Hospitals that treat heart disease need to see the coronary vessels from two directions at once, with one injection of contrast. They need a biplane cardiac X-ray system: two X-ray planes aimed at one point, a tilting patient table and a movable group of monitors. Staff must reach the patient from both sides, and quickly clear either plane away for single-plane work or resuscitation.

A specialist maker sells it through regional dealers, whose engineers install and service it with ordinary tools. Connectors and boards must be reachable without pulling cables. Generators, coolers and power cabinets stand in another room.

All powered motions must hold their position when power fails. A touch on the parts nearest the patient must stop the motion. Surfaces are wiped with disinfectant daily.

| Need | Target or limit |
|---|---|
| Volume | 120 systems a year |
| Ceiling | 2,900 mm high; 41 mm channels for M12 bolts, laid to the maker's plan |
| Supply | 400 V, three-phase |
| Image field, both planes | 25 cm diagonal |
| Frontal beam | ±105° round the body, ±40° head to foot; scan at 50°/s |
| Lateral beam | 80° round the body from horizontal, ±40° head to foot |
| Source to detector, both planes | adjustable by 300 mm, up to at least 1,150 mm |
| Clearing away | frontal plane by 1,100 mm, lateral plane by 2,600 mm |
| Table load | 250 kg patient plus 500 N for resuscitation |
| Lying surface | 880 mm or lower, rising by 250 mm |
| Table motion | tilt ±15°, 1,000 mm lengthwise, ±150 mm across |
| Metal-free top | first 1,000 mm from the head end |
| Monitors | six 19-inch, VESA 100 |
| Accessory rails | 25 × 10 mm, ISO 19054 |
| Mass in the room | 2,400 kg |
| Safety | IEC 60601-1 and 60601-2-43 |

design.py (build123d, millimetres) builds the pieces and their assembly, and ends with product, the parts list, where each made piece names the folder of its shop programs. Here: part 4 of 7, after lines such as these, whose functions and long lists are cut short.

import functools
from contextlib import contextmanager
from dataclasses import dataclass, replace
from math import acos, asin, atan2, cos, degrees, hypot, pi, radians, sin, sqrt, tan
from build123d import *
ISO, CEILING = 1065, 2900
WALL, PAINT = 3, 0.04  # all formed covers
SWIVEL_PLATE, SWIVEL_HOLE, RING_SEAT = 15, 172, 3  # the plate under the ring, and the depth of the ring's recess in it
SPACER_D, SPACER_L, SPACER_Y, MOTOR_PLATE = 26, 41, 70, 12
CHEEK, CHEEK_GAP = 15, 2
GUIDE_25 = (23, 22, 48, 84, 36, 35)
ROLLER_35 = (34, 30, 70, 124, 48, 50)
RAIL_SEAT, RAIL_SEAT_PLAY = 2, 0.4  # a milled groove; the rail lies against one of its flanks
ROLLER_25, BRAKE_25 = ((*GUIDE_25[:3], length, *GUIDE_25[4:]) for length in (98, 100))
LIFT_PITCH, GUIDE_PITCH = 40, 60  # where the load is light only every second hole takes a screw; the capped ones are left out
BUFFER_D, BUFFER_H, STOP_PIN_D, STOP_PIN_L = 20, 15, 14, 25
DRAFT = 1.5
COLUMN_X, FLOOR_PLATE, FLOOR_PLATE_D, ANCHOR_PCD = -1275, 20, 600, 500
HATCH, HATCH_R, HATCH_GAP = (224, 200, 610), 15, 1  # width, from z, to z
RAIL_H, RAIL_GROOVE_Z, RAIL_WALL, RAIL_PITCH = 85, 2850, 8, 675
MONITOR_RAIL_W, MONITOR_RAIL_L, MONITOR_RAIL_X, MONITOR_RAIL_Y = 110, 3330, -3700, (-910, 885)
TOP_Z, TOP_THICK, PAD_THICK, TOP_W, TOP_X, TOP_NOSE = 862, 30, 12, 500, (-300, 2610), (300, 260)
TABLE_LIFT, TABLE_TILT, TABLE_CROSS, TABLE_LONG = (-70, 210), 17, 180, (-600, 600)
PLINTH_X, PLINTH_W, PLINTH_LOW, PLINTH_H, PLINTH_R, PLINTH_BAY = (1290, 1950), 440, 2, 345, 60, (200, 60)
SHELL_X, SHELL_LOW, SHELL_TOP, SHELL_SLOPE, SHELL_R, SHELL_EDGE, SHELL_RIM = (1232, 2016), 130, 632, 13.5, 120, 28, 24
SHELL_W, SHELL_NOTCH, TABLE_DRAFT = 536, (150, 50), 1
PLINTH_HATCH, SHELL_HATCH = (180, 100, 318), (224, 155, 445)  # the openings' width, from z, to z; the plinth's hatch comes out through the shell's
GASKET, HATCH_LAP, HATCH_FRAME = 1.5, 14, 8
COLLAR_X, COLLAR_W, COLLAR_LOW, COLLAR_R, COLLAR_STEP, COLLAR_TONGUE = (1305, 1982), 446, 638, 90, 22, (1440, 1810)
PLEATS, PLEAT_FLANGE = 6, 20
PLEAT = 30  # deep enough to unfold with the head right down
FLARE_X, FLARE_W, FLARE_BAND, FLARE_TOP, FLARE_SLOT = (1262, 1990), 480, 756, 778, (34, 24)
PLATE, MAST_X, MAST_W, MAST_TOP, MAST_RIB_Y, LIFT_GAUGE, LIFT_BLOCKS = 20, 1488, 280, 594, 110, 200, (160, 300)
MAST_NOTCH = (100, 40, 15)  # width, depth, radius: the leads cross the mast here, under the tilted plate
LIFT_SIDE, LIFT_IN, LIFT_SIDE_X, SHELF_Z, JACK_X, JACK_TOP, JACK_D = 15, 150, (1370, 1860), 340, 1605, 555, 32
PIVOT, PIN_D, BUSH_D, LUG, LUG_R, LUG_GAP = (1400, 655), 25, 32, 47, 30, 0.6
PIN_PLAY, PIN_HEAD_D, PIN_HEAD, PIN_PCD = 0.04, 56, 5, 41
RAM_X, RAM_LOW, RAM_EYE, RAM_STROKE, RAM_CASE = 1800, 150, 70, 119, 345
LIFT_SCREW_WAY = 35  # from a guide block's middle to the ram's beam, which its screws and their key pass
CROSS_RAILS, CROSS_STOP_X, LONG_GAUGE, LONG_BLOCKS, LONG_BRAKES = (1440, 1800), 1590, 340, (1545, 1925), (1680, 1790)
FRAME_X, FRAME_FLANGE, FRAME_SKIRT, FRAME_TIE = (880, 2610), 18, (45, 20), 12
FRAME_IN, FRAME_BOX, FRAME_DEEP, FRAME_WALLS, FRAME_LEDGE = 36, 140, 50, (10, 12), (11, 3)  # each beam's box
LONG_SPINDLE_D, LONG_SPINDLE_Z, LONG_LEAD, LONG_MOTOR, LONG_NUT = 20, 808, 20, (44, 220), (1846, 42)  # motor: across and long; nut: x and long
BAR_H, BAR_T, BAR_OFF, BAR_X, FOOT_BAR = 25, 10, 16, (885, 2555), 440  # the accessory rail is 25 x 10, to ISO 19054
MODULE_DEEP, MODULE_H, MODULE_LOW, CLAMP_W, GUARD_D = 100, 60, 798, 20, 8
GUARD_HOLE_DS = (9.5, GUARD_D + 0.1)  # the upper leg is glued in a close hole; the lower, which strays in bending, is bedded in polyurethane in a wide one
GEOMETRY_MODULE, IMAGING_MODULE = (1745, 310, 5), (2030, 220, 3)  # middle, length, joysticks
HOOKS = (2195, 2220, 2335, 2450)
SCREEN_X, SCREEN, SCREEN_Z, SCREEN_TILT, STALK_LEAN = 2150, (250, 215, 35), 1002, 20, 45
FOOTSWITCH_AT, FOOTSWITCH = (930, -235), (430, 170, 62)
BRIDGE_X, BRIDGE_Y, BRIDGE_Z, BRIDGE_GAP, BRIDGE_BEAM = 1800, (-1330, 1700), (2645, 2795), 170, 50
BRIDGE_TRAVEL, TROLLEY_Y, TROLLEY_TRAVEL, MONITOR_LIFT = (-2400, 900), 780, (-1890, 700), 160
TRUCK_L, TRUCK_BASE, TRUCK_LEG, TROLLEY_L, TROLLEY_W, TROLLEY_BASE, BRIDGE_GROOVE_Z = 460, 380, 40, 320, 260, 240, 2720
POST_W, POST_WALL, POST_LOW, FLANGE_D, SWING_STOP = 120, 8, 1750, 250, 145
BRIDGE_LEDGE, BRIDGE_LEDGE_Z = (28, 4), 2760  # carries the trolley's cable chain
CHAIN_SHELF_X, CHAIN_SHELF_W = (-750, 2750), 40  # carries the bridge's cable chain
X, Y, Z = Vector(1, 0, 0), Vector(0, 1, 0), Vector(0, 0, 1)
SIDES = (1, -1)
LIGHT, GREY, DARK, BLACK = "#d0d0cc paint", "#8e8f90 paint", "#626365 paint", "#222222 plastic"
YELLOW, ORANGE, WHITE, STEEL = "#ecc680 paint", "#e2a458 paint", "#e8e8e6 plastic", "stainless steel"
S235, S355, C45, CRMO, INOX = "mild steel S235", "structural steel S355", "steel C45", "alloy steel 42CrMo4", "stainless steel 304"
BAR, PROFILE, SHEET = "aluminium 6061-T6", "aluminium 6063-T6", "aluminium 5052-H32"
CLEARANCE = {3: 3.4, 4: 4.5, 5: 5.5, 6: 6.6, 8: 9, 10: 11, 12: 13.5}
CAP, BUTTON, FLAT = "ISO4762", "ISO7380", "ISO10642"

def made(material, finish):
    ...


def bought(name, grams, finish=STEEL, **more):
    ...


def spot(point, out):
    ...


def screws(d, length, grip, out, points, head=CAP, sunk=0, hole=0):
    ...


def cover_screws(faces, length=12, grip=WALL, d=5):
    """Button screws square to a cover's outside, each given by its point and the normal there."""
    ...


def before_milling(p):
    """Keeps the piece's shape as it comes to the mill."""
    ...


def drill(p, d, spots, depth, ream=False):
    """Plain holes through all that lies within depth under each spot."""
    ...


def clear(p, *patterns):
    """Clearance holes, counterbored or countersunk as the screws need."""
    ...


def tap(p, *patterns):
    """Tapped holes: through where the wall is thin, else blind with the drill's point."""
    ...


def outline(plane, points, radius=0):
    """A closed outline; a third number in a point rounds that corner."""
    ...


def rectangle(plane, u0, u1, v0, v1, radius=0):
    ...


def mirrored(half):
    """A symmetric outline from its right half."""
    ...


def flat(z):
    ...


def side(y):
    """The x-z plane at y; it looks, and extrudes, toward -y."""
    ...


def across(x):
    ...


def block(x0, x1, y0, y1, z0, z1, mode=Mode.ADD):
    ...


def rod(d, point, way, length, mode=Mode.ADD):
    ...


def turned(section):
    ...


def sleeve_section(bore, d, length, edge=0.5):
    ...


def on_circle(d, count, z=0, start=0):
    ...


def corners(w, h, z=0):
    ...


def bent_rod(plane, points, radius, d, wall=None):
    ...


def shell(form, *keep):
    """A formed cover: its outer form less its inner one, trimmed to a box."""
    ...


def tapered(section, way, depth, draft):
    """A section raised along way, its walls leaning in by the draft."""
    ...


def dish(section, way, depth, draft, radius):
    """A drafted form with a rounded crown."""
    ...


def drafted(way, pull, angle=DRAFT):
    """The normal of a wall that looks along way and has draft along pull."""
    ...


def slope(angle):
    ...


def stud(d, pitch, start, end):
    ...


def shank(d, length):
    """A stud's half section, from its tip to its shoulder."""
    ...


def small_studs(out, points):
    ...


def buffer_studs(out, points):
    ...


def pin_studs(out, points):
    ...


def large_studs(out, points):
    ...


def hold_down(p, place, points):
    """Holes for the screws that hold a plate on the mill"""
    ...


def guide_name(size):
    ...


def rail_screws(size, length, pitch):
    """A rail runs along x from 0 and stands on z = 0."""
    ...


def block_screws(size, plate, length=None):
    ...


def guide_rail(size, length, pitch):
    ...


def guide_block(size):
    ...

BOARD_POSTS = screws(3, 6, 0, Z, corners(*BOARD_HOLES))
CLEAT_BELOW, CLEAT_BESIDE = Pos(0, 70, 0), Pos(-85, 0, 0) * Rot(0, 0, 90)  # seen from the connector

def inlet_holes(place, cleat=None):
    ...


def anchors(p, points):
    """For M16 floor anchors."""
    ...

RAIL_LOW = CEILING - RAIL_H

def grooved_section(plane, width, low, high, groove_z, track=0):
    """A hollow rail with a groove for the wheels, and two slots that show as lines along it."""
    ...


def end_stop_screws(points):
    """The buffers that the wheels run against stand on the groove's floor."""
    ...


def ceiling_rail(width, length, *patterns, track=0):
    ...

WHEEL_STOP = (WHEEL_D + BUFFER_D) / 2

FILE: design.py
# ======================================================================================================================
# Table: pedestal
# ======================================================================================================================

FRAME_TOP = TOP_Z - TOP_THICK
FRAME_Z = FRAME_TOP - FRAME_FLANGE
CROSS_TOP = FRAME_Z - GUIDE_25[4]

CROSS_Z = CROSS_TOP - PLATE
TILT_TOP = CROSS_Z - GUIDE_25[4]
TILT_Z, TILT_FACE = TILT_TOP - PLATE, TILT_TOP + RAIL_SEAT


@dataclass(frozen=True)
class Guides:
    """A pair of rails; stations are the blocks' middles along a rail."""

    rails: list
    length: float
    pitch: float
    stations: list
    size: tuple

    @property
    def rail_screws(self):
        return rail_screws(self.size, self.length, self.pitch).at(*self.rails)

    @property
    def block_screws(self):
        return block_screws(self.size, PLATE).at(*(rail * Pos(x, 0, 0) for rail in self.rails for x in self.stations))

    @property
    def buffers(self):
        return buffer_studs(Z, [(x, self.size[2] / 2 - 6, RAIL_SEAT) for x in (-BUFFER_D / 2, self.length + BUFFER_D / 2)]).at(self.rails[0])


def guides(first, last, travel, pitch, places, size=GUIDE_25):
    """Rails just long enough for blocks at first and last; places(start) lays them."""
    start = first + travel[0] - size[3] / 2
    return Guides(places(start), last + travel[1] + size[3] / 2 - start, pitch, sorted({first - start, last - start}), size)


def rail_seats(p, pair):
    """Grooves that run right through, milled in one setting, so that the rails lie flat and parallel."""
    before_milling(p)
    half = (pair.size[0] + RAIL_SEAT_PLAY) / 2
    for rail in pair.rails:
        extrude(rail * rectangle(Plane.XY, -pair.length, 2 * pair.length, -half, half), RAIL_SEAT, mode=Mode.SUBTRACT)


def under_frame(x):
    return [Location(Plane((x, s * LONG_GAUGE / 2, FRAME_Z), x_dir=X, z_dir=-Z)) for s in SIDES]


LIFT_GUIDES = guides(*LIFT_BLOCKS, TABLE_LIFT, LIFT_PITCH, lambda z: [Location(Plane((MAST_X, s * LIFT_GAUGE / 2, z), x_dir=Z, z_dir=X)) for s in SIDES], ROLLER_35)
CROSS_GUIDES = guides(0, 0, (-TABLE_CROSS, TABLE_CROSS), GUIDE_PITCH, lambda y: [Location(Plane((x, y, TILT_TOP), x_dir=Y, z_dir=Z)) for x in CROSS_RAILS], ROLLER_25)
LONG_GUIDES = guides(*LONG_BLOCKS, (-TABLE_LONG[1], -TABLE_LONG[0]), GUIDE_PITCH, under_frame)
LONG_GUIDE = guide_name(GUIDE_25) + ", and two spring-applied rail brakes of 1200 N that 24 V releases"
BRAKE_SCREWS = block_screws(BRAKE_25, PLATE).at(*(place for x in LONG_BRAKES for place in under_frame(x)))


@bought(guide_name(ROLLER_35), 1500)
def make_guide_block():
    """Rated 105 kN at rest; it takes 20 kN with the laden top right out."""
    return guide_block(ROLLER_35)


@bought(guide_name(ROLLER_35), 3300)
def make_lift_rail():
    return guide_rail(ROLLER_35, LIFT_GUIDES.length, LIFT_GUIDES.pitch)


@bought(guide_name(ROLLER_25), 650)
def make_cross_block():
    """Alone on its rail, it takes the moment of a patient on the top's edge."""
    return guide_block(ROLLER_25)


@bought(guide_name(ROLLER_25), 1450)
def make_cross_rail():
    return guide_rail(GUIDE_25, CROSS_GUIDES.length, CROSS_GUIDES.pitch)


@bought(LONG_GUIDE, 550)
def make_long_block():
    return guide_block(GUIDE_25)


@bought(LONG_GUIDE, 900, BLACK)
def make_rail_brake():
    """Four of them hold over four times the pull of a laden top at full tilt."""
    return guide_block(BRAKE_25)


@bought(LONG_GUIDE, 5400)
def make_long_rail():
    return guide_rail(GUIDE_25, LONG_GUIDES.length, LONG_GUIDES.pitch)


LIFT_X, LIFT_OUT, LIFT_LOW = MAST_X + ROLLER_35[4], LIFT_IN + LIFT_SIDE, FLOOR_PLATE + BUFFER_H - TABLE_LIFT[0]
LIFT_BUFFERS = (buffer_studs(Z, [(LIFT_X + PLATE / 2, 0, FLOOR_PLATE)]), replace(LIFT_GUIDES.buffers, spots=LIFT_GUIDES.buffers.spots[1:]))
JACK_SCREWS = screws(10, 25, 12, Z, [(JACK_X + x, s * 60, FLOOR_PLATE + 12) for s in SIDES for x in (-25, 85)])
JACK_NUT_SCREWS = screws(8, 35, PLATE, Z, [(JACK_X + x, y, SHELF_Z + PLATE) for x, y, _ in on_circle(64, 4, start=45)])
TABLE_BOARD_AT = Location(Plane((MAST_X - PLATE, 0, 270), x_dir=Y, z_dir=-X))
TABLE_SOCKET_AT = Location(Plane((MAST_X - PLATE, 0, 150), x_dir=Y, z_dir=-X))
PLINTH_SUNK = (FLOOR_PLATE / 2 - PLINTH_LOW) * slope(TABLE_DRAFT)
PLINTH_SCREWS = cover_screws([((x - way * PLINTH_SUNK, s * 50, FLOOR_PLATE / 2), drafted(X * way, Z, TABLE_DRAFT)) for s in SIDES for way, x in ((-1, PLINTH_X[0]), (1, PLINTH_X[1] - PLINTH_BAY[1]))], grip=WALL + 0.4)
PLINTH_PORT = spot((PLINTH_X[0], 110, FLOOR_PLATE + 14), -X)
CROWN = Plane((SHELL_X[0], 0, SHELL_TOP), x_dir=drafted(X, -Z, SHELL_SLOPE), z_dir=drafted(Z, X, SHELL_SLOPE))
CROWN_SCREWS = screws(5, 16, 2 * WALL, Z, [(u, s * (LIFT_IN + LIFT_SIDE / 2), 0) for s in SIDES for u in (320, 470, 610)], BUTTON).at(Location(CROWN))
JACK = "ball screw jack 32 x 10 with 500 W servo gearmotor, 16:1, 24 V spring brake, absolute encoder and safety nut"
RAM_KN = 25
RAM = f"electric linear actuator {RAM_KN} kN, 50 kN at rest, 14 mm/s, 750 W, with 24 V spring brake, safety nut, end stops, limit switches and absolute encoder"
PIN_SCREWS = screws(5, 16, PIN_HEAD, Z, on_circle(PIN_PCD, 2, PIN_HEAD), FLAT)
pin_at = lambda x, y, z, way: Location(Plane((x, y, z), x_dir=X, z_dir=Y * way))
PIVOT_PINS = [pin_at(PIVOT[0], s * LIFT_OUT, PIVOT[1], s) for s in SIDES]
LUG_PIN = pin_at(0, -LIFT_SIDE / 2, 0, -1)


def crown_z(x, under=0):
    return SHELL_TOP - (x - SHELL_X[0]) * slope(SHELL_SLOPE) - under / cos(radians(SHELL_SLOPE))


def plan(z, span, width, radius, inset=0):
    """A rounded outline, seen from above."""
    return rectangle(flat(z), span[0] + inset, span[1] - inset, inset - width / 2, width / 2 - inset, radius - inset)


def plinth_plan(z, inset):
    w, bay, end = PLINTH_W / 2 - inset, PLINTH_BAY[0] / 2 + inset, PLINTH_X[1] - inset
    half = [(w, PLINTH_X[0] + inset, PLINTH_R - inset), (w, end, PLINTH_R - inset), (bay, end, 25 - inset), (bay, end - PLINTH_BAY[1], 20 + inset)]
    return outline(flat(z), [(v, u, r) for u, v, r in mirrored(half)])


@made(S355, GREY)
def make_table_floor_plate():
    with BuildPart() as p:
        extrude(plinth_plan(0, WALL + (FLOOR_PLATE - PLINTH_LOW) * slope(TABLE_DRAFT) + 0.05), FLOOR_PLATE)
        rod(80, (1400, 0, 0), Z, FLOOR_PLATE, Mode.SUBTRACT)
        anchors(p, [(x, s * 185) for s in SIDES for x in (1370, 1620, 1880)])
        tap(p, LIFT_BUFFERS[0], JACK_SCREWS, PLINTH_SCREWS)
    return p.part


@made(S355, GREY)
def make_mast():
    wide, deep, radius = MAST_NOTCH
    with BuildPart() as p:
        extrude(rectangle(across(MAST_X + RAIL_SEAT), -MAST_W / 2, MAST_W / 2, FLOOR_PLATE, MAST_TOP), -PLATE - RAIL_SEAT)
        rod(50, (MAST_X + RAIL_SEAT, 0, 420), -X, PLATE + RAIL_SEAT, Mode.SUBTRACT)
        extrude(rectangle(across(MAST_X + RAIL_SEAT), -wide / 2, wide / 2, MAST_TOP - deep, MAST_TOP + deep, radius), -PLATE - RAIL_SEAT, mode=Mode.SUBTRACT)
        rail_seats(p, LIFT_GUIDES)
        hold_down(p, spot((MAST_X, 0, 0), X), [(z, s * 45) for z in (45, 530) for s in SIDES])
        tap(p, LIFT_GUIDES.rail_screws, LIFT_BUFFERS[1], BOARD_POSTS.at(TABLE_BOARD_AT), *inlet_holes(TABLE_SOCKET_AT, CLEAT_BELOW))
    return p.part


@made(S355, GREY)
def make_mast_rib():
    back = MAST_X - PLATE
    with BuildPart() as p:
        extrude(outline(Plane.XZ, [(back, FLOOR_PLATE), (back, MAST_TOP - 25), (back - 25, MAST_TOP - 25), (back - 120, 160), (back - 120, FLOOR_PLATE)]), LIFT_SIDE / 2, both=True)
    return p.part


@bought(JACK, 13000, BLACK)
def make_jack_case():
    with BuildPart() as p:
        extrude(rectangle(flat(FLOOR_PLATE), JACK_X - 42, JACK_X + 118, -72, 72, 6), 12)
        extrude(rectangle(flat(FLOOR_PLATE), JACK_X - 42, JACK_X + 118, -48, 48, 12), 70)
        extrude(rectangle(flat(FLOOR_PLATE), JACK_X + 44, JACK_X + 118, -37, 37, 10), 200)
        rod(JACK_D + 0.1, (JACK_X, 0, FLOOR_PLATE + 10), Z, 60, Mode.SUBTRACT)
        clear(p, JACK_SCREWS)
    return p.part


@bought(JACK, 3200)
def make_jack_spindle():
    with BuildPart() as p:
        rod(JACK_D, (JACK_X, 0, FLOOR_PLATE + 10.1), Z, JACK_TOP - FLOOR_PLATE - 10.1)
    return p.part


@bought(JACK, 1100)
def make_jack_nut():
    with BuildPart() as p:
        rod(80, (JACK_X, 0, SHELF_Z), -Z, 16)
        rod(50, (JACK_X, 0, SHELF_Z), -Z, 70)
        rod(JACK_D + 0.1, (JACK_X, 0, SHELF_Z), -Z, 70, Mode.SUBTRACT)
        tap(p, JACK_NUT_SCREWS)
    return p.part


@made(S355, GREY)
def make_lift_plate():
    with BuildPart() as p:
        extrude(rectangle(across(LIFT_X), -LIFT_IN, LIFT_IN, LIFT_LOW, SHELF_Z + 120), PLATE)
        rod(50, (LIFT_X, 0, SHELF_Z + 70), X, PLATE, Mode.SUBTRACT)
        clear(p, LIFT_GUIDES.block_screws)
    return p.part


@made(S355, GREY)
def make_lift_side():
    """Drawn at +y; the same plate serves at -y."""
    (x0, x1), (px, pz), neck = LIFT_SIDE_X, PIVOT, PIVOT[0] + 70
    with BuildPart() as p:
        with BuildSketch(side(LIFT_OUT)):
            with BuildLine():
                Polyline((px + LUG_R, pz), (neck, crown_z(neck, 2 * WALL)), (x1, crown_z(x1, 2 * WALL)), (x1, LIFT_LOW), (MAST_X, LIFT_LOW), (x0, 420), (px - LUG_R, pz))
                ThreePointArc((px - LUG_R, pz), (px, pz + LUG_R), (px + LUG_R, pz))
            make_face()
        extrude(amount=LIFT_SIDE)
        extrude(rectangle(side(LIFT_OUT), 1640, 1810, 380, 440, 25), LIFT_SIDE, mode=Mode.SUBTRACT)
        rod(PIN_HEAD_D + 6, (RAM_X, LIFT_IN, RAM_LOW), Y, LIFT_SIDE, Mode.SUBTRACT)
        drill(p, PIN_D, PIVOT_PINS[:1], LIFT_SIDE, ream=True)
        tap(p, CROWN_SCREWS, PIN_SCREWS.at(PIVOT_PINS[0]))
    return p.part


@made(S355, GREY)
def make_lift_shelf():
    with BuildPart() as p:
        extrude(rectangle(flat(SHELF_Z), LIFT_X + PLATE, JACK_X + 90, -LIFT_IN, LIFT_IN), PLATE)
        rod(JACK_D + 6, (JACK_X, 0, SHELF_Z), Z, PLATE, Mode.SUBTRACT)
        clear(p, JACK_NUT_SCREWS)
    return p.part


@made(S355, GREY)
def make_ram_beam():
    with BuildPart() as p:
        extrude(rectangle(across(RAM_X - LUG), -LIFT_IN, LIFT_IN, LIFT_LOW, LIFT_BLOCKS[1] - LIFT_SCREW_WAY), -PLATE)
        for y in (LIFT_GAUGE / 2, -LIFT_GAUGE / 2):  # the way to the guide blocks' screws
            extrude(rectangle(across(RAM_X), y - 37, y + 37, 0, LIFT_BLOCKS[0] + LIFT_SCREW_WAY, 12), -2 * LUG, mode=Mode.SUBTRACT)
    return p.part


def lug(bore, *patterns):
    """The pin's axis is y, and the foot lies toward +z. Each pair is welded on a mandrel through its bores."""
    with BuildPart() as p:
        with BuildSketch(Plane.XZ):
            with BuildLine():
                Polyline((LUG_R, 0), (LUG_R + 12, LUG), (-LUG_R - 12, LUG), (-LUG_R, 0))
                ThreePointArc((-LUG_R, 0), (0, -LUG_R), (LUG_R, 0))
            make_face()
        extrude(amount=LIFT_SIDE / 2, both=True)
        drill(p, bore, [LUG_PIN], LIFT_SIDE, ream=True)
        tap(p, *patterns)
    return p.part


@made(S355, GREY)
def make_lug():
    return lug(PIN_D, PIN_SCREWS.at(LUG_PIN))


@made(S355, GREY)
def make_pivot_lug():
    return lug(BUSH_D)


def pin_section(length):
    """A headed pin that is pushed in by hand; two screws through its head keep it in and stop it turning."""
    r, head = (PIN_D - PIN_PLAY) / 2, PIN_HEAD_D / 2
    return [(0, -length), (r - 1, -length), (r, 1 - length), (r, 0), (head, 0), (head, PIN_HEAD - 0.5), (head - 0.5, PIN_HEAD), (0, PIN_HEAD)]


PIVOT_GRIP, RAM_GRIP = 2 * LIFT_SIDE + 2, RAM_EYE + 2 * LIFT_SIDE + 2
BUSH_SECTION = sleeve_section(PIN_D + 0.1, BUSH_D + 0.06, LIFT_SIDE)


def headed_pin(length):
    with BuildPart() as p:
        turned(pin_section(length))
        clear(p, PIN_SCREWS)
    return p.part


@made(C45, STEEL)
def make_pivot_pin():
    return headed_pin(PIVOT_GRIP)


@made(C45, STEEL)
def make_ram_pin():
    return headed_pin(RAM_GRIP)


@made("phosphor bronze", "phosphor bronze")
def make_pivot_bush():
    with BuildPart() as p:
        turned(BUSH_SECTION)
    return p.part


RAM_L = PIVOT[1] - RAM_LOW
RAM_PISTON, RAM_MOTOR_Y = RAM_CASE - 38 - RAM_STROKE, 80


def ram_eye(z):
    rod(56, (0, LUG_GAP - RAM_EYE / 2, z), Y, RAM_EYE - 2 * LUG_GAP)
    rod(PIN_D + 0.12, (0, -RAM_EYE / 2, z), Y, RAM_EYE, Mode.SUBTRACT)


@bought(RAM, 12500, BLACK)
def make_ram_case():
    with BuildPart() as p:
        rod(50, (0, 0, 20), Z, 30)
        rod(76, (0, 0, 50), Z, RAM_CASE - 50)
        block(-34, 34, 0, RAM_MOTOR_Y, 60, 100)
        rod(78, (0, RAM_MOTOR_Y, 60), Z, 170)
        ram_eye(0)
        rod(40.1, (0, 0, RAM_PISTON - RAM_STROKE), Z, 2 * RAM_STROKE + 20, Mode.SUBTRACT)
        rod(32.1, (0, 0, RAM_PISTON), Z, RAM_CASE, Mode.SUBTRACT)
    return p.part


@bought(RAM, 2600)
def make_ram_rod():
    with BuildPart() as p:
        rod(40, (0, 0, RAM_PISTON), Z, 20)
        rod(32, (0, 0, RAM_PISTON), Z, RAM_L - RAM_PISTON)
        ram_eye(RAM_L)
    return p.part


@functools.cache
def plinth_form(inset):
    return dish(plinth_plan(PLINTH_LOW - 40, inset - 40 * slope(TABLE_DRAFT)), Z, PLINTH_H - PLINTH_LOW + 40 - inset, TABLE_DRAFT, 8 - inset)


def plinth_opening():
    return rectangle(flat(PLINTH_H), LIFT_SIDE_X[0] - 22, LIFT_SIDE_X[1] + 8, -LIFT_OUT - 14, LIFT_OUT + 14, 15)


@made("ABS", DARK)
def make_plinth():
    with BuildPart() as p:
        shell(plinth_form, 0, 2 * PLINTH_X[1], -PLINTH_W, PLINTH_W, PLINTH_LOW, 2 * PLINTH_H)
        extrude(plinth_opening(), 10, both=True, mode=Mode.SUBTRACT)
        extrude(PLINTH_HATCH_AT * hatch_plan(PLINTH_HATCH, 0), 10, both=True, mode=Mode.SUBTRACT)
        clear(p, PLINTH_SCREWS, lid_screws(PLINTH_HATCH).at(PLINTH_HATCH_AT))
        drill(p, 16, [PLINTH_PORT], WALL + 1)
    return p.part


def hatch_at(size, x, low):
    """The middle of a hatch on a cover's head end, which leans by its draft; z points outward."""
    z = (size[1] + size[2]) / 2
    return Location(Plane((x + (z - low) * slope(TABLE_DRAFT) - 0.01, 0, z), x_dir=Y, z_dir=drafted(-X, Z, TABLE_DRAFT)))


PLINTH_HATCH_AT = hatch_at(PLINTH_HATCH, PLINTH_X[0], PLINTH_LOW)
SHELL_HATCH_AT = hatch_at(SHELL_HATCH, SHELL_X[0] + WALL, SHELL_LOW)


def hatch_plan(size, z, lap=0):
    half, tall = size[0] / 2 + lap, (size[2] - size[1]) / 2 + lap
    return rectangle(flat(z), -half, half, -tall, tall, HATCH_R)


def lid_screws(size):
    """Through lid, gasket and cover into the frame behind."""
    x, y, top = (size[0] + HATCH_LAP) / 2, (size[2] - size[1]) / 2, GASKET + WALL
    sides = [(s * x, k * (y - 5), top) for s in SIDES for k in (-1, 0, 1)]
    ends = [(0, s * (y + HATCH_LAP / 2), top) for s in SIDES]
    return screws(5, 16, top + WALL, Z, sides + ends, BUTTON)


def hatch_lid(size):
    with BuildPart() as p:
        extrude(hatch_plan(size, GASKET, HATCH_LAP), WALL)
        clear(p, lid_screws(size))
    return p.part


def hatch_gasket(size):
    with BuildPart() as p:
        extrude(hatch_plan(size, 0, HATCH_LAP) - hatch_plan(size, 0), GASKET)
        clear(p, lid_screws(size))
    return p.part


def hatch_frame(size):
    """Glued in behind the opening, it holds the lid's threads."""
    low = -WALL - 0.02 - HATCH_FRAME
    with BuildPart() as p:
        extrude(hatch_plan(size, low, HATCH_LAP) - hatch_plan(size, low), HATCH_FRAME)
        tap(p, lid_screws(size))
    return p.part


@made("ABS", DARK)
def make_plinth_hatch():
    return hatch_lid(PLINTH_HATCH)


@made("ABS", LIGHT)
def make_shell_hatch():
    return hatch_lid(SHELL_HATCH)


@bought("closed-cell silicone gasket for the plinth's hatch, self-adhesive", 11, "black rubber", material="rubber")
def make_plinth_gasket():
    return hatch_gasket(PLINTH_HATCH)


@bought("closed-cell silicone gasket for the shell's hatch, self-adhesive", 14, "black rubber", material="rubber")
def make_shell_gasket():
    return hatch_gasket(SHELL_HATCH)


@made(BAR, "aluminium")
def make_plinth_frame():
    return hatch_frame(PLINTH_HATCH)


@made(BAR, "aluminium")
def make_shell_frame():
    return hatch_frame(SHELL_HATCH)


@bought("rubber grommet with strain relief, for a 6 mm cable in a 16 mm hole", 3, "black rubber", material="rubber")
def make_grommet():
    with BuildPart() as p:
        turned([(3.1, -6), (7.5, -6), (8, -5), (8, 0), (12, 0), (12, 3, 1), (6, 3), (5, 14), (3.1, 14)])
    return p.part


@functools.cache
def pedestal_form(inset):
    with BuildPart() as p:
        add(tapered(plan(SHELL_LOW - 40, SHELL_X, SHELL_W, SHELL_R, SHELL_EDGE - 40 * slope(TABLE_DRAFT)), Z, SHELL_TOP, TABLE_DRAFT))
        split(bisect_by=CROWN.offset(-SHELL_EDGE), keep=Keep.BOTTOM)
        offset(amount=SHELL_EDGE - inset, kind=Kind.ARC)
    return p.part


def shell_form(inset):
    return pedestal_form(inset + WALL)


def rim_form(inset):
    return CROWN.to_local_coords(pedestal_form(inset))


def crown_opening(plane, shortened=1):
    """Lets the mast, the lift's ears and the ram through."""
    half = [(LIFT_OUT + 8, 128), (LIFT_OUT + 8, 266), (MAST_W / 2 + 6, 293), (MAST_W / 2 + 6, 680)]
    return outline(plane, [(v * shortened, u) for u, v in mirrored(half)], 10)


def shell_opening():
    return crown_opening(Plane((SHELL_X[0], 0, 0)), cos(radians(SHELL_SLOPE)))


NOTCH_TOP = CROWN.to_local_coords(Vector(SHELL_X[1], 0, SHELL_LOW + SHELL_NOTCH[1]))
NOTCH = (NOTCH_TOP + Vector(-25, -SHELL_NOTCH[0] / 2, 0), NOTCH_TOP + Vector(30, SHELL_NOTCH[0] / 2, -2 * SHELL_NOTCH[1]))
NOTCH_R = 5  # the cutter's corner


@made("ABS", LIGHT)
def make_table_shell():
    with BuildPart() as p:
        shell(shell_form, 0, 2 * SHELL_X[1], -SHELL_W, SHELL_W, SHELL_LOW, 2 * SHELL_TOP)
        extrude(shell_opening(), SHELL_TOP, mode=Mode.SUBTRACT)
        extrude(Location(CROWN) * rectangle(across(NOTCH[0].X), NOTCH[0].Y, NOTCH[1].Y, NOTCH[1].Z, NOTCH[0].Z, NOTCH_R), NOTCH[1].X - NOTCH[0].X, mode=Mode.SUBTRACT)
        extrude(SHELL_HATCH_AT * hatch_plan(SHELL_HATCH, 0), 10, both=True, mode=Mode.SUBTRACT)
        clear(p, CROWN_SCREWS, lid_screws(SHELL_HATCH).at(SHELL_HATCH_AT))
    return p.part


@made("ABS", LIGHT)
def make_shell_rim():
    with BuildPart() as p:
        shell(rim_form, -SHELL_W, SHELL_X[1], -SHELL_W, SHELL_W, -SHELL_RIM, 1)
        extrude(crown_opening(Plane.XY), 10, both=True, mode=Mode.SUBTRACT)
        clear(p, CROWN_SCREWS.at(Location(CROWN).inverse()))
    return p.part


BELLOWS_TOP = TILT_Z - SPACER_L - PLATE


@bought("pleated bellows of coated fabric, with hook-and-loop flanges and seam", 900, "#cfc6b2 plastic", material="cloth")
def make_bellows():
    """Its pleats fan out from the head end."""
    hinge = SHELL_X[0] - (BELLOWS_TOP - SHELL_TOP) / slope(SHELL_SLOPE)

    def fold(k, inset):
        dip = SHELL_SLOPE * k / (2 * PLEATS)
        plane = Plane((hinge, 0, BELLOWS_TOP), x_dir=drafted(X, -Z, dip), z_dir=drafted(Z, X, dip))
        inset += WALL + (PLEAT if 0 < k < 2 * PLEATS else PLEAT_FLANGE) * (1 - k % 2)
        ends = [(x - hinge) / cos(radians(dip)) for x in (COLLAR_X[0] + inset, COLLAR_X[1] - inset)]
        return rectangle(plane, *ends, inset - COLLAR_W / 2, COLLAR_W / 2 - inset, COLLAR_R - inset)

    folds = range(2 * PLEATS + 1)
    with BuildPart() as p:
        loft([fold(k, 0) for k in folds], ruled=True)
        loft([fold(k, 4 if 0 < k < folds[-1] else 10) for k in folds], ruled=True, mode=Mode.SUBTRACT)
    return p.part


# ======================================================================================================================
# Table: tilt, floats and top
# ======================================================================================================================

COLLAR_SUNK = lambda z: (z - COLLAR_LOW) * slope(DRAFT)
COLLAR_SCREWS = cover_screws([((x - way * COLLAR_SUNK(TILT_TOP - 8), s * 90, TILT_TOP - 8), drafted(X * way, Z)) for s in SIDES for way, x in zip((-1, 1), COLLAR_X)], grip=WALL + 0.4)
FLARE_SUNK = lambda z: (FLARE_TOP - z) * slope(DRAFT)
FLARE_SCREWS = cover_screws([((x - way * FLARE_SUNK(CROSS_Z + 10), s * 90, CROSS_Z + 10), drafted(X * way, -Z)) for s in SIDES for way, x in zip((-1, 1), FLARE_X)], grip=WALL + 0.4)
HOOP_TURN = Pos(sum(COLLAR_X), 0, 0) * Rot(0, 0, 180)
HOOP_SCREWS = screws(8, 80, TILT_FACE - BELLOWS_TOP - PLATE, Z, [(sum(COLLAR_X) / 2 + s * 240, 203, TILT_FACE) for s in SIDES], FLAT).both_sides()
CROSS_BUFFER = buffer_studs(Z, [(CROSS_STOP_X, 0, TILT_FACE)])
CROSS_PINS = pin_studs(-Z, [(CROSS_STOP_X, s * (TABLE_CROSS + (BUFFER_D + STOP_PIN_D) / 2), CROSS_Z) for s in SIDES])
MAGNET, CROSS_MAGNET_AT = (150, 70), Pos(1690, 0, CROSS_Z) * Rot(180, 0, 0)
MAGNET_SCREWS = screws(6, 30, PLATE, -Z, [(s * 50, 0, -PLATE) for s in SIDES])
CABLE_WAY, CABLE_WAY_D, BRAKE_WAY = (1905, 0), 60, (sum(LONG_BRAKES) / 2, 203)
LONG_NUT_SCREWS = screws(8, 35, PLATE, -Z, [(LONG_NUT[0], s * 14, CROSS_Z) for s in SIDES])


@made(S355, GREY)
def make_tilt_plate():
    with BuildPart() as p:
        extrude(plan(TILT_Z, COLLAR_X, COLLAR_W, COLLAR_R, WALL + COLLAR_SUNK(TILT_TOP) + 0.05), PLATE + RAIL_SEAT)
        extrude(rectangle(flat(TILT_Z), CABLE_WAY[0] - 35, CABLE_WAY[0] + 35, -160, 160, 25), PLATE + RAIL_SEAT, mode=Mode.SUBTRACT)
        rail_seats(p, CROSS_GUIDES)
        hold_down(p, Pos(sum(CROSS_RAILS) / 2, 0, TILT_TOP), corners(260, 380))
        clear(p, HOOP_SCREWS)
        tap(p, CROSS_GUIDES.rail_screws, CROSS_BUFFER, COLLAR_SCREWS)
    return p.part


@made(BAR, LIGHT)
def make_bellows_hoop():
    """The half at +y; turned round, the same serves at -y. The halves slide in when the pins are home."""
    with BuildPart() as p:
        extrude(plan(BELLOWS_TOP, COLLAR_X, COLLAR_W, COLLAR_R, WALL + 1), PLATE)
        extrude(rectangle(flat(BELLOWS_TOP), COLLAR_X[0] + 34, COLLAR_X[1] - 34, 36 - COLLAR_W / 2, COLLAR_W / 2 - 36, 35), PLATE, mode=Mode.SUBTRACT)
        split(bisect_by=side(0.5), keep=Keep.BOTTOM)
        tap(p, HOOP_SCREWS)
    return p.part


@functools.cache
def collar_form(inset):
    return dish(plan(COLLAR_LOW - 40, COLLAR_X, COLLAR_W, COLLAR_R, inset - 40 * slope(DRAFT)), Z, TILT_TOP - COLLAR_LOW + 55 - inset, DRAFT, 8 - inset)


@made("ABS", LIGHT)
def make_collar():
    with BuildPart() as p:
        shell(collar_form, 0, 2 * COLLAR_X[1], -COLLAR_W, COLLAR_W, COLLAR_LOW, TILT_TOP - 0.5)
        for x0, x1 in ((0, COLLAR_TONGUE[0]), (COLLAR_TONGUE[1], 2 * COLLAR_X[1])):
            block(x0, x1, -COLLAR_W, COLLAR_W, 0, COLLAR_LOW + COLLAR_STEP, Mode.SUBTRACT)
        clear(p, COLLAR_SCREWS)
    return p.part


@made(S355, GREY)
def make_cross_plate():
    with BuildPart() as p:
        extrude(plan(CROSS_Z, FLARE_X, FLARE_W, COLLAR_R, WALL + FLARE_SUNK(CROSS_Z) + 0.05), PLATE)
        rod(CABLE_WAY_D, (*CABLE_WAY, CROSS_Z), Z, PLATE, Mode.SUBTRACT)
        drill(p, 12, [Pos(BRAKE_WAY[0], s * BRAKE_WAY[1], CROSS_TOP) for s in SIDES], PLATE)
        clear(p, CROSS_GUIDES.block_screws, LONG_GUIDES.block_screws, BRAKE_SCREWS, LONG_NUT_SCREWS, MAGNET_SCREWS.at(CROSS_MAGNET_AT))
        tap(p, CROSS_PINS, FLARE_SCREWS)
    return p.part


@functools.cache
def flare_form(inset):
    r, bevel = 8, 38
    with BuildPart() as p:
        add(tapered(plan(FLARE_TOP + 40, FLARE_X, FLARE_W, COLLAR_R, r - 40 * slope(DRAFT)), -Z, FLARE_TOP + 40 - FLARE_BAND + bevel, DRAFT))
        chamfer(p.faces().sort_by(Axis.Z)[0].edges(), bevel)
        offset(amount=r - inset, kind=Kind.ARC)
    return p.part


@made("ABS", LIGHT)
def make_float_cover():
    with BuildPart() as p:
        shell(flare_form, 0, 2 * FLARE_X[1], -FLARE_W, FLARE_W, TILT_FACE + 2, FLARE_TOP)
        for x in CROSS_RAILS:
            block(x - FLARE_SLOT[0] / 2, x + FLARE_SLOT[0] / 2, -FLARE_W, FLARE_W, 0, TILT_TOP + FLARE_SLOT[1], Mode.SUBTRACT)
        clear(p, FLARE_SCREWS)
    return p.part


@bought("permanent magnet brake bar 150 x 70 on a sprung mount, pulls 3200 N, released by 24 V 12 W", 2600)
def make_cross_magnet():
    with BuildPart() as p:
        block(-MAGNET[0] / 2, MAGNET[0] / 2, -MAGNET[1] / 2, MAGNET[1] / 2, 0, CROSS_Z - TILT_FACE)
        tap(p, MAGNET_SCREWS)
    return p.part


@bought("rubber edge grommet for a 60 mm hole", 25, "black rubber", material="rubber")
def make_edge_grommet():
    r = CABLE_WAY_D / 2
    with BuildPart() as p:
        turned([(r - 3, -PLATE), (r, -PLATE), (r, 0), (r + 5, 0), (r + 5, 3, 1), (r - 3, 3, 2)])
    return p.part


BAR_Z, BAR_Y = FRAME_Z + FRAME_FLANGE / 2, TOP_W / 2 + BAR_OFF
BAR_POST_SECTION = sleeve_section(CLEARANCE[6], 14, BAR_OFF, 0.3)
BAR_STATIONS = (915, 1245, 1575, 2095, 2525)
SIDE_BAR_SCREWS = screws(6, 40, BAR_T + BAR_OFF, Y, [(x, BAR_Y + BAR_T, BAR_Z) for x in BAR_STATIONS], FLAT).both_sides()
FOOT_BAR_SCREWS = screws(6, 40, BAR_T + BAR_OFF, X, [(FRAME_X[1] + BAR_OFF + BAR_T, s * 195, BAR_Z) for s in SIDES], FLAT)
TOP_SUNK = 8.5  # the heads lie under the mattress
TOP_SCREWS = screws(8, 35, TOP_THICK - TOP_SUNK, Z, [(x, 215, TOP_Z - TOP_SUNK) for x in (FRAME_X[0] + 80, 1400, 1950, FRAME_X[1] - 140)], sunk=TOP_SUNK, hole=10).both_sides()
HOOK_SCREWS = screws(4, 12, 6, -Y, [(0, -TOP_W / 2 - 6, FRAME_Z - 13)], BUTTON)
FRAME_LOW, FRAME_TURN = FRAME_TOP - FRAME_DEEP, Pos(sum(FRAME_X), 0, 0) * Rot(0, 0, 180)
FRAME_PORT = spot((1880, -FRAME_IN, LONG_SPINDLE_Z - 4), Y)  # the leads go into the near beam's hollow
TIE_PORT = spot((FRAME_X[1] + FRAME_TIE, -(FRAME_IN + FRAME_BOX) / 2, FRAME_LOW + 20), X)
TIE_EARTH = small_studs(X, [(FRAME_X[1] + FRAME_TIE, -55, FRAME_LOW + 15)])
LONG_END_SCREWS = screws(5, 25, FRAME_TIE, X, [(FRAME_X[1] + FRAME_TIE, y, LONG_SPINDLE_Z + z) for y, z, _ in corners(30, 24)], FLAT)
LONG_BEARING = 25
LONG_DRIVE = f"ball screw servo drive 150 W, geared 12:1, spindle {LONG_SPINDLE_D} x {LONG_LEAD}, with end bearing, absolute encoder, 24 V spring brake, and a spring clutch that 24 V opens"


def frame_beam(way):
    """A box as deep as the float leaves room for carries the patient with the top right out; its ledge carries the cable loop."""
    half, (skirt, drop), (web, chord), (ledge, thick), face = TOP_W / 2, FRAME_SKIRT, FRAME_WALLS, FRAME_LEDGE, FRAME_Z - RAIL_SEAT
    section = [(FRAME_IN - ledge, FRAME_LOW), (FRAME_BOX, FRAME_LOW), (FRAME_BOX, face), (half - skirt, face), (half - skirt, FRAME_Z - drop), (half, FRAME_Z - drop), (half, FRAME_TOP),
               (FRAME_IN, FRAME_TOP), (FRAME_IN, FRAME_LOW + thick), (FRAME_IN - ledge, FRAME_LOW + thick)]
    hollow = rectangle(across(FRAME_X[0]), way * (FRAME_IN + web), way * (FRAME_BOX - web), FRAME_LOW + chord, FRAME_TOP - chord, 3)
    with BuildPart() as p:
        extrude(outline(across(FRAME_X[0]), [(way * y, z) for y, z in section]) - hollow, FRAME_X[1] - FRAME_X[0], X)
        rail_seats(p, LONG_GUIDES)
        drill(p, 16, [FRAME_PORT], web)
        tap(p, LONG_GUIDES.rail_screws, LONG_GUIDES.buffers, SIDE_BAR_SCREWS, FOOT_BAR_SCREWS, TOP_SCREWS, HOOK_SCREWS.at(*(Pos(x, 0, 0) for x in HOOKS)))
    return p.part


@made(BAR, DARK)
def make_far_frame_beam():
    return frame_beam(1)


@made(BAR, DARK)
def make_near_frame_beam():
    return frame_beam(-1)


@made(BAR, DARK)
def make_frame_tie():
    """Drawn at the foot end, where it holds the spindle's bearing; at the head end it holds the motor."""
    with BuildPart() as p:
        extrude(rectangle(across(FRAME_X[1]), -FRAME_BOX, FRAME_BOX, FRAME_LOW + 4, FRAME_TOP), FRAME_TIE)
        drill(p, 16, [TIE_PORT], FRAME_TIE)
        clear(p, LONG_END_SCREWS)
        tap(p, TIE_EARTH)
    return p.part


def long_case(x, length):
    half = LONG_MOTOR[0] / 2
    extrude(rectangle(across(x), -half, half, LONG_SPINDLE_Z - half, LONG_SPINDLE_Z + half, 3), length)


@bought(LONG_DRIVE, 1900, BLACK)
def make_long_motor():
    """Moves the top lengthwise, and holds it on a slope"""
    with BuildPart() as p:
        long_case(FRAME_X[0], LONG_MOTOR[1])
        rod(LONG_SPINDLE_D + 0.1, (FRAME_X[0] + LONG_MOTOR[1], 0, LONG_SPINDLE_Z), -X, 40, Mode.SUBTRACT)
        tap(p, LONG_END_SCREWS.at(FRAME_TURN))
    return p.part


@bought(LONG_DRIVE, 300)
def make_long_bearing():
    with BuildPart() as p:
        long_case(FRAME_X[1], -LONG_BEARING)
        rod(LONG_SPINDLE_D + 0.1, (FRAME_X[1] - LONG_BEARING, 0, LONG_SPINDLE_Z), X, 20, Mode.SUBTRACT)
        tap(p, LONG_END_SCREWS)
    return p.part


@bought(LONG_DRIVE, 3600)
def make_long_spindle():
    start, end = FRAME_X[0] + LONG_MOTOR[1] - 39.9, FRAME_X[1] - LONG_BEARING + 19.9
    with BuildPart() as p:
        rod(LONG_SPINDLE_D, (start, 0, LONG_SPINDLE_Z), X, end - start)
    return p.part


@bought(LONG_DRIVE, 550)
def make_long_nut():
    (x, length), half = LONG_NUT, LONG_MOTOR[0] / 2
    with BuildPart() as p:
        block(x - length / 2, x + length / 2, -half, half, CROSS_TOP, LONG_SPINDLE_Z + 20)
        rod(LONG_SPINDLE_D + 0.1, (x - length, 0, LONG_SPINDLE_Z), X, 2 * length, Mode.SUBTRACT)
        tap(p, LONG_NUT_SCREWS)
    return p.part


def top_plan(z, inset=0):
    nose, half = TOP_NOSE[1] / 2 - inset, TOP_W / 2 - inset
    edge = [(nose, TOP_X[0] + inset, 50), (nose, TOP_X[0] + TOP_NOSE[0], 150), (half, TOP_X[0] + TOP_NOSE[0] + 220, 200), (half, TOP_X[1] - inset, 25)]
    return outline(flat(z), [(v, u, r) for u, v, r in mirrored(edge)])


@bought("radiolucent tabletop 30 mm, made to order, carbon fibre over foam with solid inserts, for 2950 N at full reach", 17500, "#4a4b4d plastic")
def make_tabletop():
    with BuildPart() as p:
        extrude(top_plan(FRAME_TOP), TOP_THICK)
        clear(p, TOP_SCREWS)
    return p.part


@made("foam", WHITE)
def make_mattress():
    with BuildPart() as p:
        extrude(top_plan(TOP_Z, 2), PAD_THICK)
    return p.part


@made(INOX, STEEL)
def make_side_bar():
    """Drawn at +y; turned over, the same bar serves at -y."""
    with BuildPart() as p:
        block(*BAR_X, BAR_Y, BAR_Y + BAR_T, BAR_Z - BAR_H / 2, BAR_Z + BAR_H / 2)
        clear(p, SIDE_BAR_SCREWS)
    return p.part


@made(INOX, STEEL)
def make_foot_bar():
    with BuildPart() as p:
        block(FRAME_X[1] + BAR_OFF, FRAME_X[1] + BAR_OFF + BAR_T, -FOOT_BAR / 2, FOOT_BAR / 2, BAR_Z - BAR_H / 2, BAR_Z + BAR_H / 2)
        clear(p, FOOT_BAR_SCREWS)
    return p.part


@made(BAR, "aluminium")
def make_bar_post():
    with BuildPart() as p:
        turned(BAR_POST_SECTION)
    return p.part


@made("acetal (POM)", BLACK)
def make_cable_hook():
    y, z = -TOP_W / 2, FRAME_Z - 7
    with BuildPart() as p:
        extrude(outline(across(-6), [(y, z), (y, z - 48, 14), (y - 32, z - 48, 14), (y - 32, z - 22), (y - 26, z - 22), (y - 26, z - 42, 8), (y - 6, z - 42, 8), (y - 6, z)]), 12)
        clear(p, HOOK_SCREWS)
    return p.part


# ======================================================================================================================
# Table: controls. They are drawn on the near rail, with x = 0 in their middle.
# ======================================================================================================================

CLAMP_FACE = -BAR_Y - BAR_T - 12
MODULE_Y = CLAMP_FACE - 1 - MODULE_DEEP / 2
MODULE_BASE, TONGUE = 10, 10
KEY_D, KEY_H = 28, MODULE_H - MODULE_BASE
KEY_SCREWS = screws(4, 16, MODULE_BASE, -Z, [(s * 8, 0, -MODULE_BASE) for s in SIDES], FLAT)  # they also set a joystick's axes
GUARD_Z = (MODULE_LOW - TONGUE - 7, MODULE_LOW + MODULE_H + 12)
TONGUE_SCREWS = screws(6, 20, TONGUE, -Z, [(0, CLAMP_FACE - y, MODULE_LOW - TONGUE) for y in (22, 50)], FLAT)
CLAMP_SCREW = screws(6, 40, 0, -Z, [(0, -BAR_Y - BAR_T / 2, BAR_Z - BAR_H / 2 - 40)])
GUARD_HOLES = screws(GUARD_D, 8, 0, -Y, [(0, CLAMP_FACE, z) for z in GUARD_Z])


@made(BAR, LIGHT)
def make_rail_clamp():
    """Slides onto the 25 x 10 rail, and its screw locks it there."""
    back, low, high, up, down = -BAR_Y + 7, GUARD_Z[0] - GUARD_D, GUARD_Z[1] + GUARD_D, BAR_Z + BAR_H / 2, BAR_Z - BAR_H / 2 - 0.6
    jaw = [(back, BAR_Z + 8), (-BAR_Y + 0.3, BAR_Z + 8), (-BAR_Y + 0.3, up), (-BAR_Y - BAR_T - 0.3, up)]
    with BuildPart() as p:
        extrude(outline(across(-CLAMP_W / 2), [(CLAMP_FACE, low), (back, low, 3), (back, BAR_Z - 8), (-BAR_Y + 0.3, BAR_Z - 8), (-BAR_Y + 0.3, down), (-BAR_Y - BAR_T - 0.3, down), *jaw[::-1], (back, up + 8, 3), (CLAMP_FACE + 12, high), (CLAMP_FACE, high),
                                              (CLAMP_FACE, MODULE_LOW), (CLAMP_FACE - 62, MODULE_LOW), (CLAMP_FACE - 62, MODULE_LOW - TONGUE), (CLAMP_FACE, MODULE_LOW - TONGUE)]), CLAMP_W)
        clear(p, TONGUE_SCREWS)
        tap(p, CLAMP_SCREW)
        for d, place in zip(GUARD_HOLE_DS, GUARD_HOLES.spots):
            drill(p, d, [place], 30)
    return p.part


GUARD_REACH, GUARD_R = MODULE_DEEP + 14, 30
GUARD_PATH = [(CLAMP_FACE + y, z) for y, z in ((12, GUARD_Z[0]), (-GUARD_REACH, GUARD_Z[0]), (-GUARD_REACH, GUARD_Z[1]), (12, GUARD_Z[1]))]


@made(INOX, "#e8e8e6 paint")
def make_guard():
    with BuildPart() as p:
        bent_rod(Plane.YZ, GUARD_PATH, GUARD_R, GUARD_D)
    return p.part


def module_clamps(module):
    return [Pos(s * (module[1] / 2 - 22), 0, 0) for s in SIDES]


def module_keys(module):
    """Where the joysticks stand on the base, and where the stop button does."""
    _, length, count = module
    row = [Pos((k - (count - 1) / 2) * (length - 100) / (count - 1), MODULE_Y - 14, MODULE_LOW + MODULE_BASE) for k in range(count)]
    return row, [Pos(77 - length / 2, MODULE_Y + 16, MODULE_LOW + MODULE_BASE)] * (module is GEOMETRY_MODULE)


def module_screws(module):
    half, z = module[1] / 2 - MODULE_BASE / 2 * slope(3) + PAINT, MODULE_LOW + MODULE_BASE / 2
    return cover_screws([((s * half, MODULE_Y - 15, z), drafted(X * s, Z, 3)) for s in SIDES], grip=WALL + 0.5, d=4)


def module_plan(module, z, inset):
    return rectangle(flat(z), inset - module[1] / 2, module[1] / 2 - inset, MODULE_Y - MODULE_DEEP / 2 + inset, MODULE_Y + MODULE_DEEP / 2 - inset, 20 - inset)


@functools.cache
def module_form(module, inset):
    return dish(module_plan(module, MODULE_LOW - 20, inset - 20 * slope(3)), Z, MODULE_H + 20 - inset, 3, 14 - inset)


def module_base(module):
    with BuildPart() as p:
        extrude(module_plan(module, MODULE_LOW, WALL + 0.8), MODULE_BASE)
        rod(12, (module[1] / 2 - 55, MODULE_Y + 30, MODULE_LOW), Z, MODULE_BASE, Mode.SUBTRACT)
        clear(p, *(KEY_SCREWS.at(*keys) for keys in module_keys(module)))
        tap(p, TONGUE_SCREWS.at(*module_clamps(module)), module_screws(module))
    return p.part


def module_cover(module):
    with BuildPart() as p:
        shell(functools.partial(module_form, module), -module[1], module[1], 2 * MODULE_Y, 0, MODULE_LOW + 0.5, 2 * TOP_Z)
        drill(p, KEY_D + 2, [place * Pos(0, 0, KEY_H) for keys in module_keys(module) for place in keys], WALL)
        clear(p, module_screws(module))
    return p.part


@made(BAR, GREY)
def make_geometry_base():
    return module_base(GEOMETRY_MODULE)


@made(BAR, GREY)
def make_imaging_base():
    return module_base(IMAGING_MODULE)


@made("ABS", "#b9babb paint")
def make_geometry_cover():
    return module_cover(GEOMETRY_MODULE)


@made("ABS", "#b9babb paint")
def make_imaging_cover():
    return module_cover(IMAGING_MODULE)


KNOB = [(KEY_D / 2, KEY_H + 3), (6, KEY_H + 10), (6, KEY_H + 16), (13, KEY_H + 20, 3), (13, KEY_H + 34, 6), (0, KEY_H + 34)]


def key(head):
    """It stands on the base, and is wired before the cover goes over it."""
    with BuildPart() as p:
        turned([(0, 0), (KEY_D / 2, 0), *head])
        tap(p, KEY_SCREWS)
    return p.part


@bought("Hall joystick 5 V with enabling switch, sealed", 70, "#ecd9a4 plastic")
def make_joystick():
    return key(KNOB)


@bought("float release knob, two channels, 24 V, closes only while pressed, sealed", 70, "#ecd9a4 plastic")
def make_float_knob():
    return key(KNOB)

@bought("emergency stop button, two channels, 24 V 2 A", 60, "#b01c24 plastic")
def make_stop_button():
    """It stands above the joysticks, so that a palm meets it first."""
    return key([(KEY_D / 2, KEY_H + 3), (9, KEY_H + 5), (9, KEY_H + 30), (KEY_D / 2, KEY_H + 32), (KEY_D / 2, KEY_H + 44, 5), (0, KEY_H + 44)])


STALK_Y = CLAMP_FACE - 36
SCREEN_SCREWS = screws(5, 25, 15, -Y, [(STALK_LEAN, STALK_Y - 7.5, SCREEN_Z - z) for z in (0, 22)])
SCREEN_AT = Pos(STALK_LEAN, STALK_Y + 7.5, SCREEN_Z) * Rot(SCREEN_TILT, 0, 0)
SCREEN_NAME = "touchscreen module 12 inch, 24 V 20 W"


@made(BAR, LIGHT)
def make_stalk_foot():
    with BuildPart() as p:
        block(-CLAMP_W / 2, CLAMP_W / 2, STALK_Y - 24, STALK_Y + 24, MODULE_LOW, MODULE_LOW + 60)
        tap(p, TONGUE_SCREWS)
    return p.part


@made(BAR, LIGHT)
def make_screen_stalk():
    low, knee = MODULE_LOW + 60, MODULE_LOW + 95
    with BuildPart() as p:
        extrude(outline(side(STALK_Y + 7.5), [(-10, low), (10, low), (20, knee, 30), (STALK_LEAN + 20, SCREEN_Z - 30, 30), (STALK_LEAN + 20, SCREEN_Z + 15, 12), (STALK_LEAN - 20, SCREEN_Z + 15, 12), (STALK_LEAN - 20, SCREEN_Z - 30, 30), (-20, knee, 30)]), 15)
        clear(p, SCREEN_SCREWS)
    return p.part


def screen_face(inset, depth):
    w, h, thick = SCREEN
    return Plane(SCREEN_AT * Location(side(thick + 18 - depth))) * rectangle(Plane.XY, inset - w / 2, w / 2 - inset, inset - 5, h - 5 - inset, 18 if inset < 9 else 2)


@bought(SCREEN_NAME, 1700, "#d8d8d6 plastic")
def make_touchscreen():
    with BuildPart() as p:
        extrude(screen_face(0, 0), SCREEN[2])
        fillet([e for e in p.edges() if abs(e.length - SCREEN[2]) > 0.1], 6)
        block(STALK_LEAN - 20, STALK_LEAN + 20, STALK_Y + 7.5, STALK_Y + 32, SCREEN_Z - 32, SCREEN_Z + 40)
        extrude(screen_face(22, 0), 2, mode=Mode.SUBTRACT)
        tap(p, SCREEN_SCREWS)
    return p.part


@bought(SCREEN_NAME, 180, "#4c4f55 plastic")
def make_touchscreen_glass():
    with BuildPart() as p:
        extrude(screen_face(22, 0.5), 1.5)
    return p.part


@bought("biplane X-ray footswitch, four pedals and bridge handle, 24 V, IPX8", 4800, "#cfcfcc paint")
def make_footswitch():
    length, deep, high = FOOTSWITCH
    with BuildPart() as p:
        for s in SIDES:
            x0, x1 = sorted((s * 45, s * length / 2))
            extrude(rectangle(Plane.XY, x0, x1, -deep / 2, deep / 2, 30), high)
        fillet(p.edges().group_by(Axis.Z)[-1], 8)
        for x in (s * (length / 4 + 22) + k * 36 for s in SIDES for k in SIDES):
            extrude(outline(across(x - 31), [(-deep, 6), (-25, 6), (-25, high - 14), (-deep, high - 14)]), 62, mode=Mode.SUBTRACT)
            extrude(outline(across(x - 27), [(-deep / 2 - 12, 14), (-24, 14), (-24, 34), (-deep / 2 - 12, 22)]), 54)
        arch = [(105, high - 10), (50, high + 48, 60)]
        extrude(outline(side(deep / 2 - 15), mirrored([(40, high + 26, 45), (75, high - 10), *arch])), 50)
    return p.part


# ======================================================================================================================
# Monitor suspension: rails, bridge and trolley
# ======================================================================================================================

MONITOR_RAIL_MIDDLES = [MONITOR_RAIL_X + (k + 0.5) * MONITOR_RAIL_L for k in (0, 1)]
BRIDGE_STOPS = [BRIDGE_X + end + s * (TRUCK_BASE / 2 + WHEEL_STOP) for end, s in zip(BRIDGE_TRAVEL, (-1, 1))]
BRIDGE_BUFFERS = end_stop_screws([(x, RAIL_GROOVE_Z) for x in BRIDGE_STOPS]).at(Pos(0, MONITOR_RAIL_Y[1], 0))
BRIDGE_L, BRIDGE_HALF = BRIDGE_Y[1] - BRIDGE_Y[0], BRIDGE_GAP / 2 + BRIDGE_BEAM
BRIDGE_BEAMS = [Pos(BRIDGE_X + s * BRIDGE_GAP / 2, sum(BRIDGE_Y) / 2, 0) * Rot(0, 0, -90 * s) for s in SIDES]
TROLLEY_REACH = (TROLLEY_TRAVEL[1] - TROLLEY_TRAVEL[0] + TROLLEY_BASE) / 2 + WHEEL_STOP
TROLLEY_BUFFERS = end_stop_screws([(s * TROLLEY_REACH, BRIDGE_GROOVE_Z) for s in SIDES])
BRIDGE_ENDS = [Pos(BRIDGE_X, y, 0) * Rot(0, 0, a) for y, a in zip(BRIDGE_Y, (180, 0))]
BRIDGE_END_SCREWS = screws(8, 35, CHEEK, Y, [(s * (BRIDGE_GAP / 2 + 14), CHEEK, z) for s in SIDES for z in (BRIDGE_Z[0] + 22, BRIDGE_Z[1] - 22)])
BRIDGE_SOCKET_AT = Location(Plane((0, 0, BRIDGE_Z[0] + 45), x_dir=X, z_dir=-Y))
TRUCKS = [Pos(BRIDGE_X, MONITOR_RAIL_Y[0] + CHEEK_GAP, 0) * Rot(0, 0, 180), Pos(BRIDGE_X, MONITOR_RAIL_Y[1] - CHEEK_GAP, 0)]
TRUCK_WHEELS = [spot((s * TRUCK_BASE / 2, 0, RAIL_GROOVE_Z), Y) for s in SIDES]
TRUCK_BRAKE = large_studs(-Y, [(0, -CHEEK, RAIL_LOW + 6)])
TROLLEY_Z = BRIDGE_Z[0] - 5 - SWIVEL_PLATE
TROLLEY_AT = Pos(BRIDGE_X, TROLLEY_Y, 0)
TROLLEY_SIDES = [TROLLEY_AT * Rot(0, 0, -90 * s) * Pos(0, BRIDGE_GAP / 2 - CHEEK_GAP, 0) for s in SIDES]
TROLLEY_WHEELS = [spot((s * TROLLEY_BASE / 2, 0, BRIDGE_GROOVE_Z), Y) for s in SIDES]
TROLLEY_BRAKE = large_studs(-Y, [(0, -CHEEK, BRIDGE_Z[0] + 28)])
POST_SWIVEL_AT = Pos(0, 0, TROLLEY_Z) * Rot(180, 0, 0)
TROLLEY_PIN = pin_studs(-Z, [(0, SWING_STOP, TROLLEY_Z - RING_SEAT)])
TROLLEY_CLEAT_AT = Location(Plane((-55, -CHEEK, BRIDGE_GROOVE_Z + 10), x_dir=X, z_dir=-Y))
CHAIN_Y, CHAIN_D, DRIVER_EYE = MONITOR_RAIL_Y[1] + MONITOR_RAIL_W + 5, 10, 90
CHAIN_DRIVER = pin_studs(Z, [(BRIDGE_X + BRIDGE_GAP / 2 + 14, CHAIN_Y + CHAIN_SHELF_W + 20, BRIDGE_Z[1])])


@made(PROFILE, GREY)
def make_monitor_rail():
    stops = [(x - middle, RAIL_GROOVE_Z) for x, middle in zip(BRIDGE_STOPS, MONITOR_RAIL_MIDDLES)]
    return ceiling_rail(MONITOR_RAIL_W, MONITOR_RAIL_L, end_stop_screws(stops))


@made(PROFILE, GREY)
def make_bridge_beam():
    with BuildPart() as p:
        extrude(grooved_section(Plane.YZ, BRIDGE_BEAM, *BRIDGE_Z, BRIDGE_GROOVE_Z), BRIDGE_L / 2, both=True)
        block(-BRIDGE_L / 2, BRIDGE_L / 2, -BRIDGE_LEDGE[0], 0, BRIDGE_LEDGE_Z, BRIDGE_LEDGE_Z + BRIDGE_LEDGE[1])
        tap(p, TROLLEY_BUFFERS, CHAIN_DRIVER.at(BRIDGE_BEAMS[0].inverse()), BRIDGE_END_SCREWS.at(*(BRIDGE_BEAMS[0].inverse() * end for end in BRIDGE_ENDS)))
    return p.part


CHAIN = "cable chain system for 3.3 m of travel: guide trough, chain and driver post"


@bought(CHAIN, 6500, GREY)
def make_chain_trough():
    """Hangs from the ceiling behind the far rail, open toward the driver."""
    y0, y1 = CHAIN_Y, CHAIN_Y + CHAIN_SHELF_W
    section = [(y0, RAIL_LOW), (y1, RAIL_LOW), (y1, RAIL_LOW + 30), (y1 - 2, RAIL_LOW + 30), (y1 - 2, RAIL_LOW + 2), (y0 + 2, RAIL_LOW + 2), (y0 + 2, CEILING - 2), (y1, CEILING - 2), (y1, CEILING), (y0, CEILING)]
    with BuildPart() as p:
        extrude(outline(across(CHAIN_SHELF_X[0]), section), CHAIN_SHELF_X[1] - CHAIN_SHELF_X[0])
    return p.part


@bought(CHAIN, 180, GREY, threads=stud(10, 1.5, 0, -10))
def make_chain_driver():
    with BuildPart() as p:
        turned([*shank(10, 10), (10, 0), (10, DRIVER_EYE + 10, 1), (0, DRIVER_EYE + 10)])
        rod(CHAIN_D + 2, (0, -12, DRIVER_EYE), Y, 24, Mode.SUBTRACT)
    return p.part


@made(BAR, GREY)
def make_bridge_end():
    """Its outer face looks toward +y."""
    with BuildPart() as p:
        extrude(outline(side(CHEEK), mirrored([(BRIDGE_HALF + 5, BRIDGE_Z[0] - 30, 25), (BRIDGE_HALF + 5, BRIDGE_Z[1], 5)])), CHEEK)
        rod(30, (0, 0, BRIDGE_Z[1] - 40), Y, CHEEK, Mode.SUBTRACT)
        clear(p, BRIDGE_END_SCREWS)
        tap(p, *inlet_holes(BRIDGE_SOCKET_AT))
    return p.part
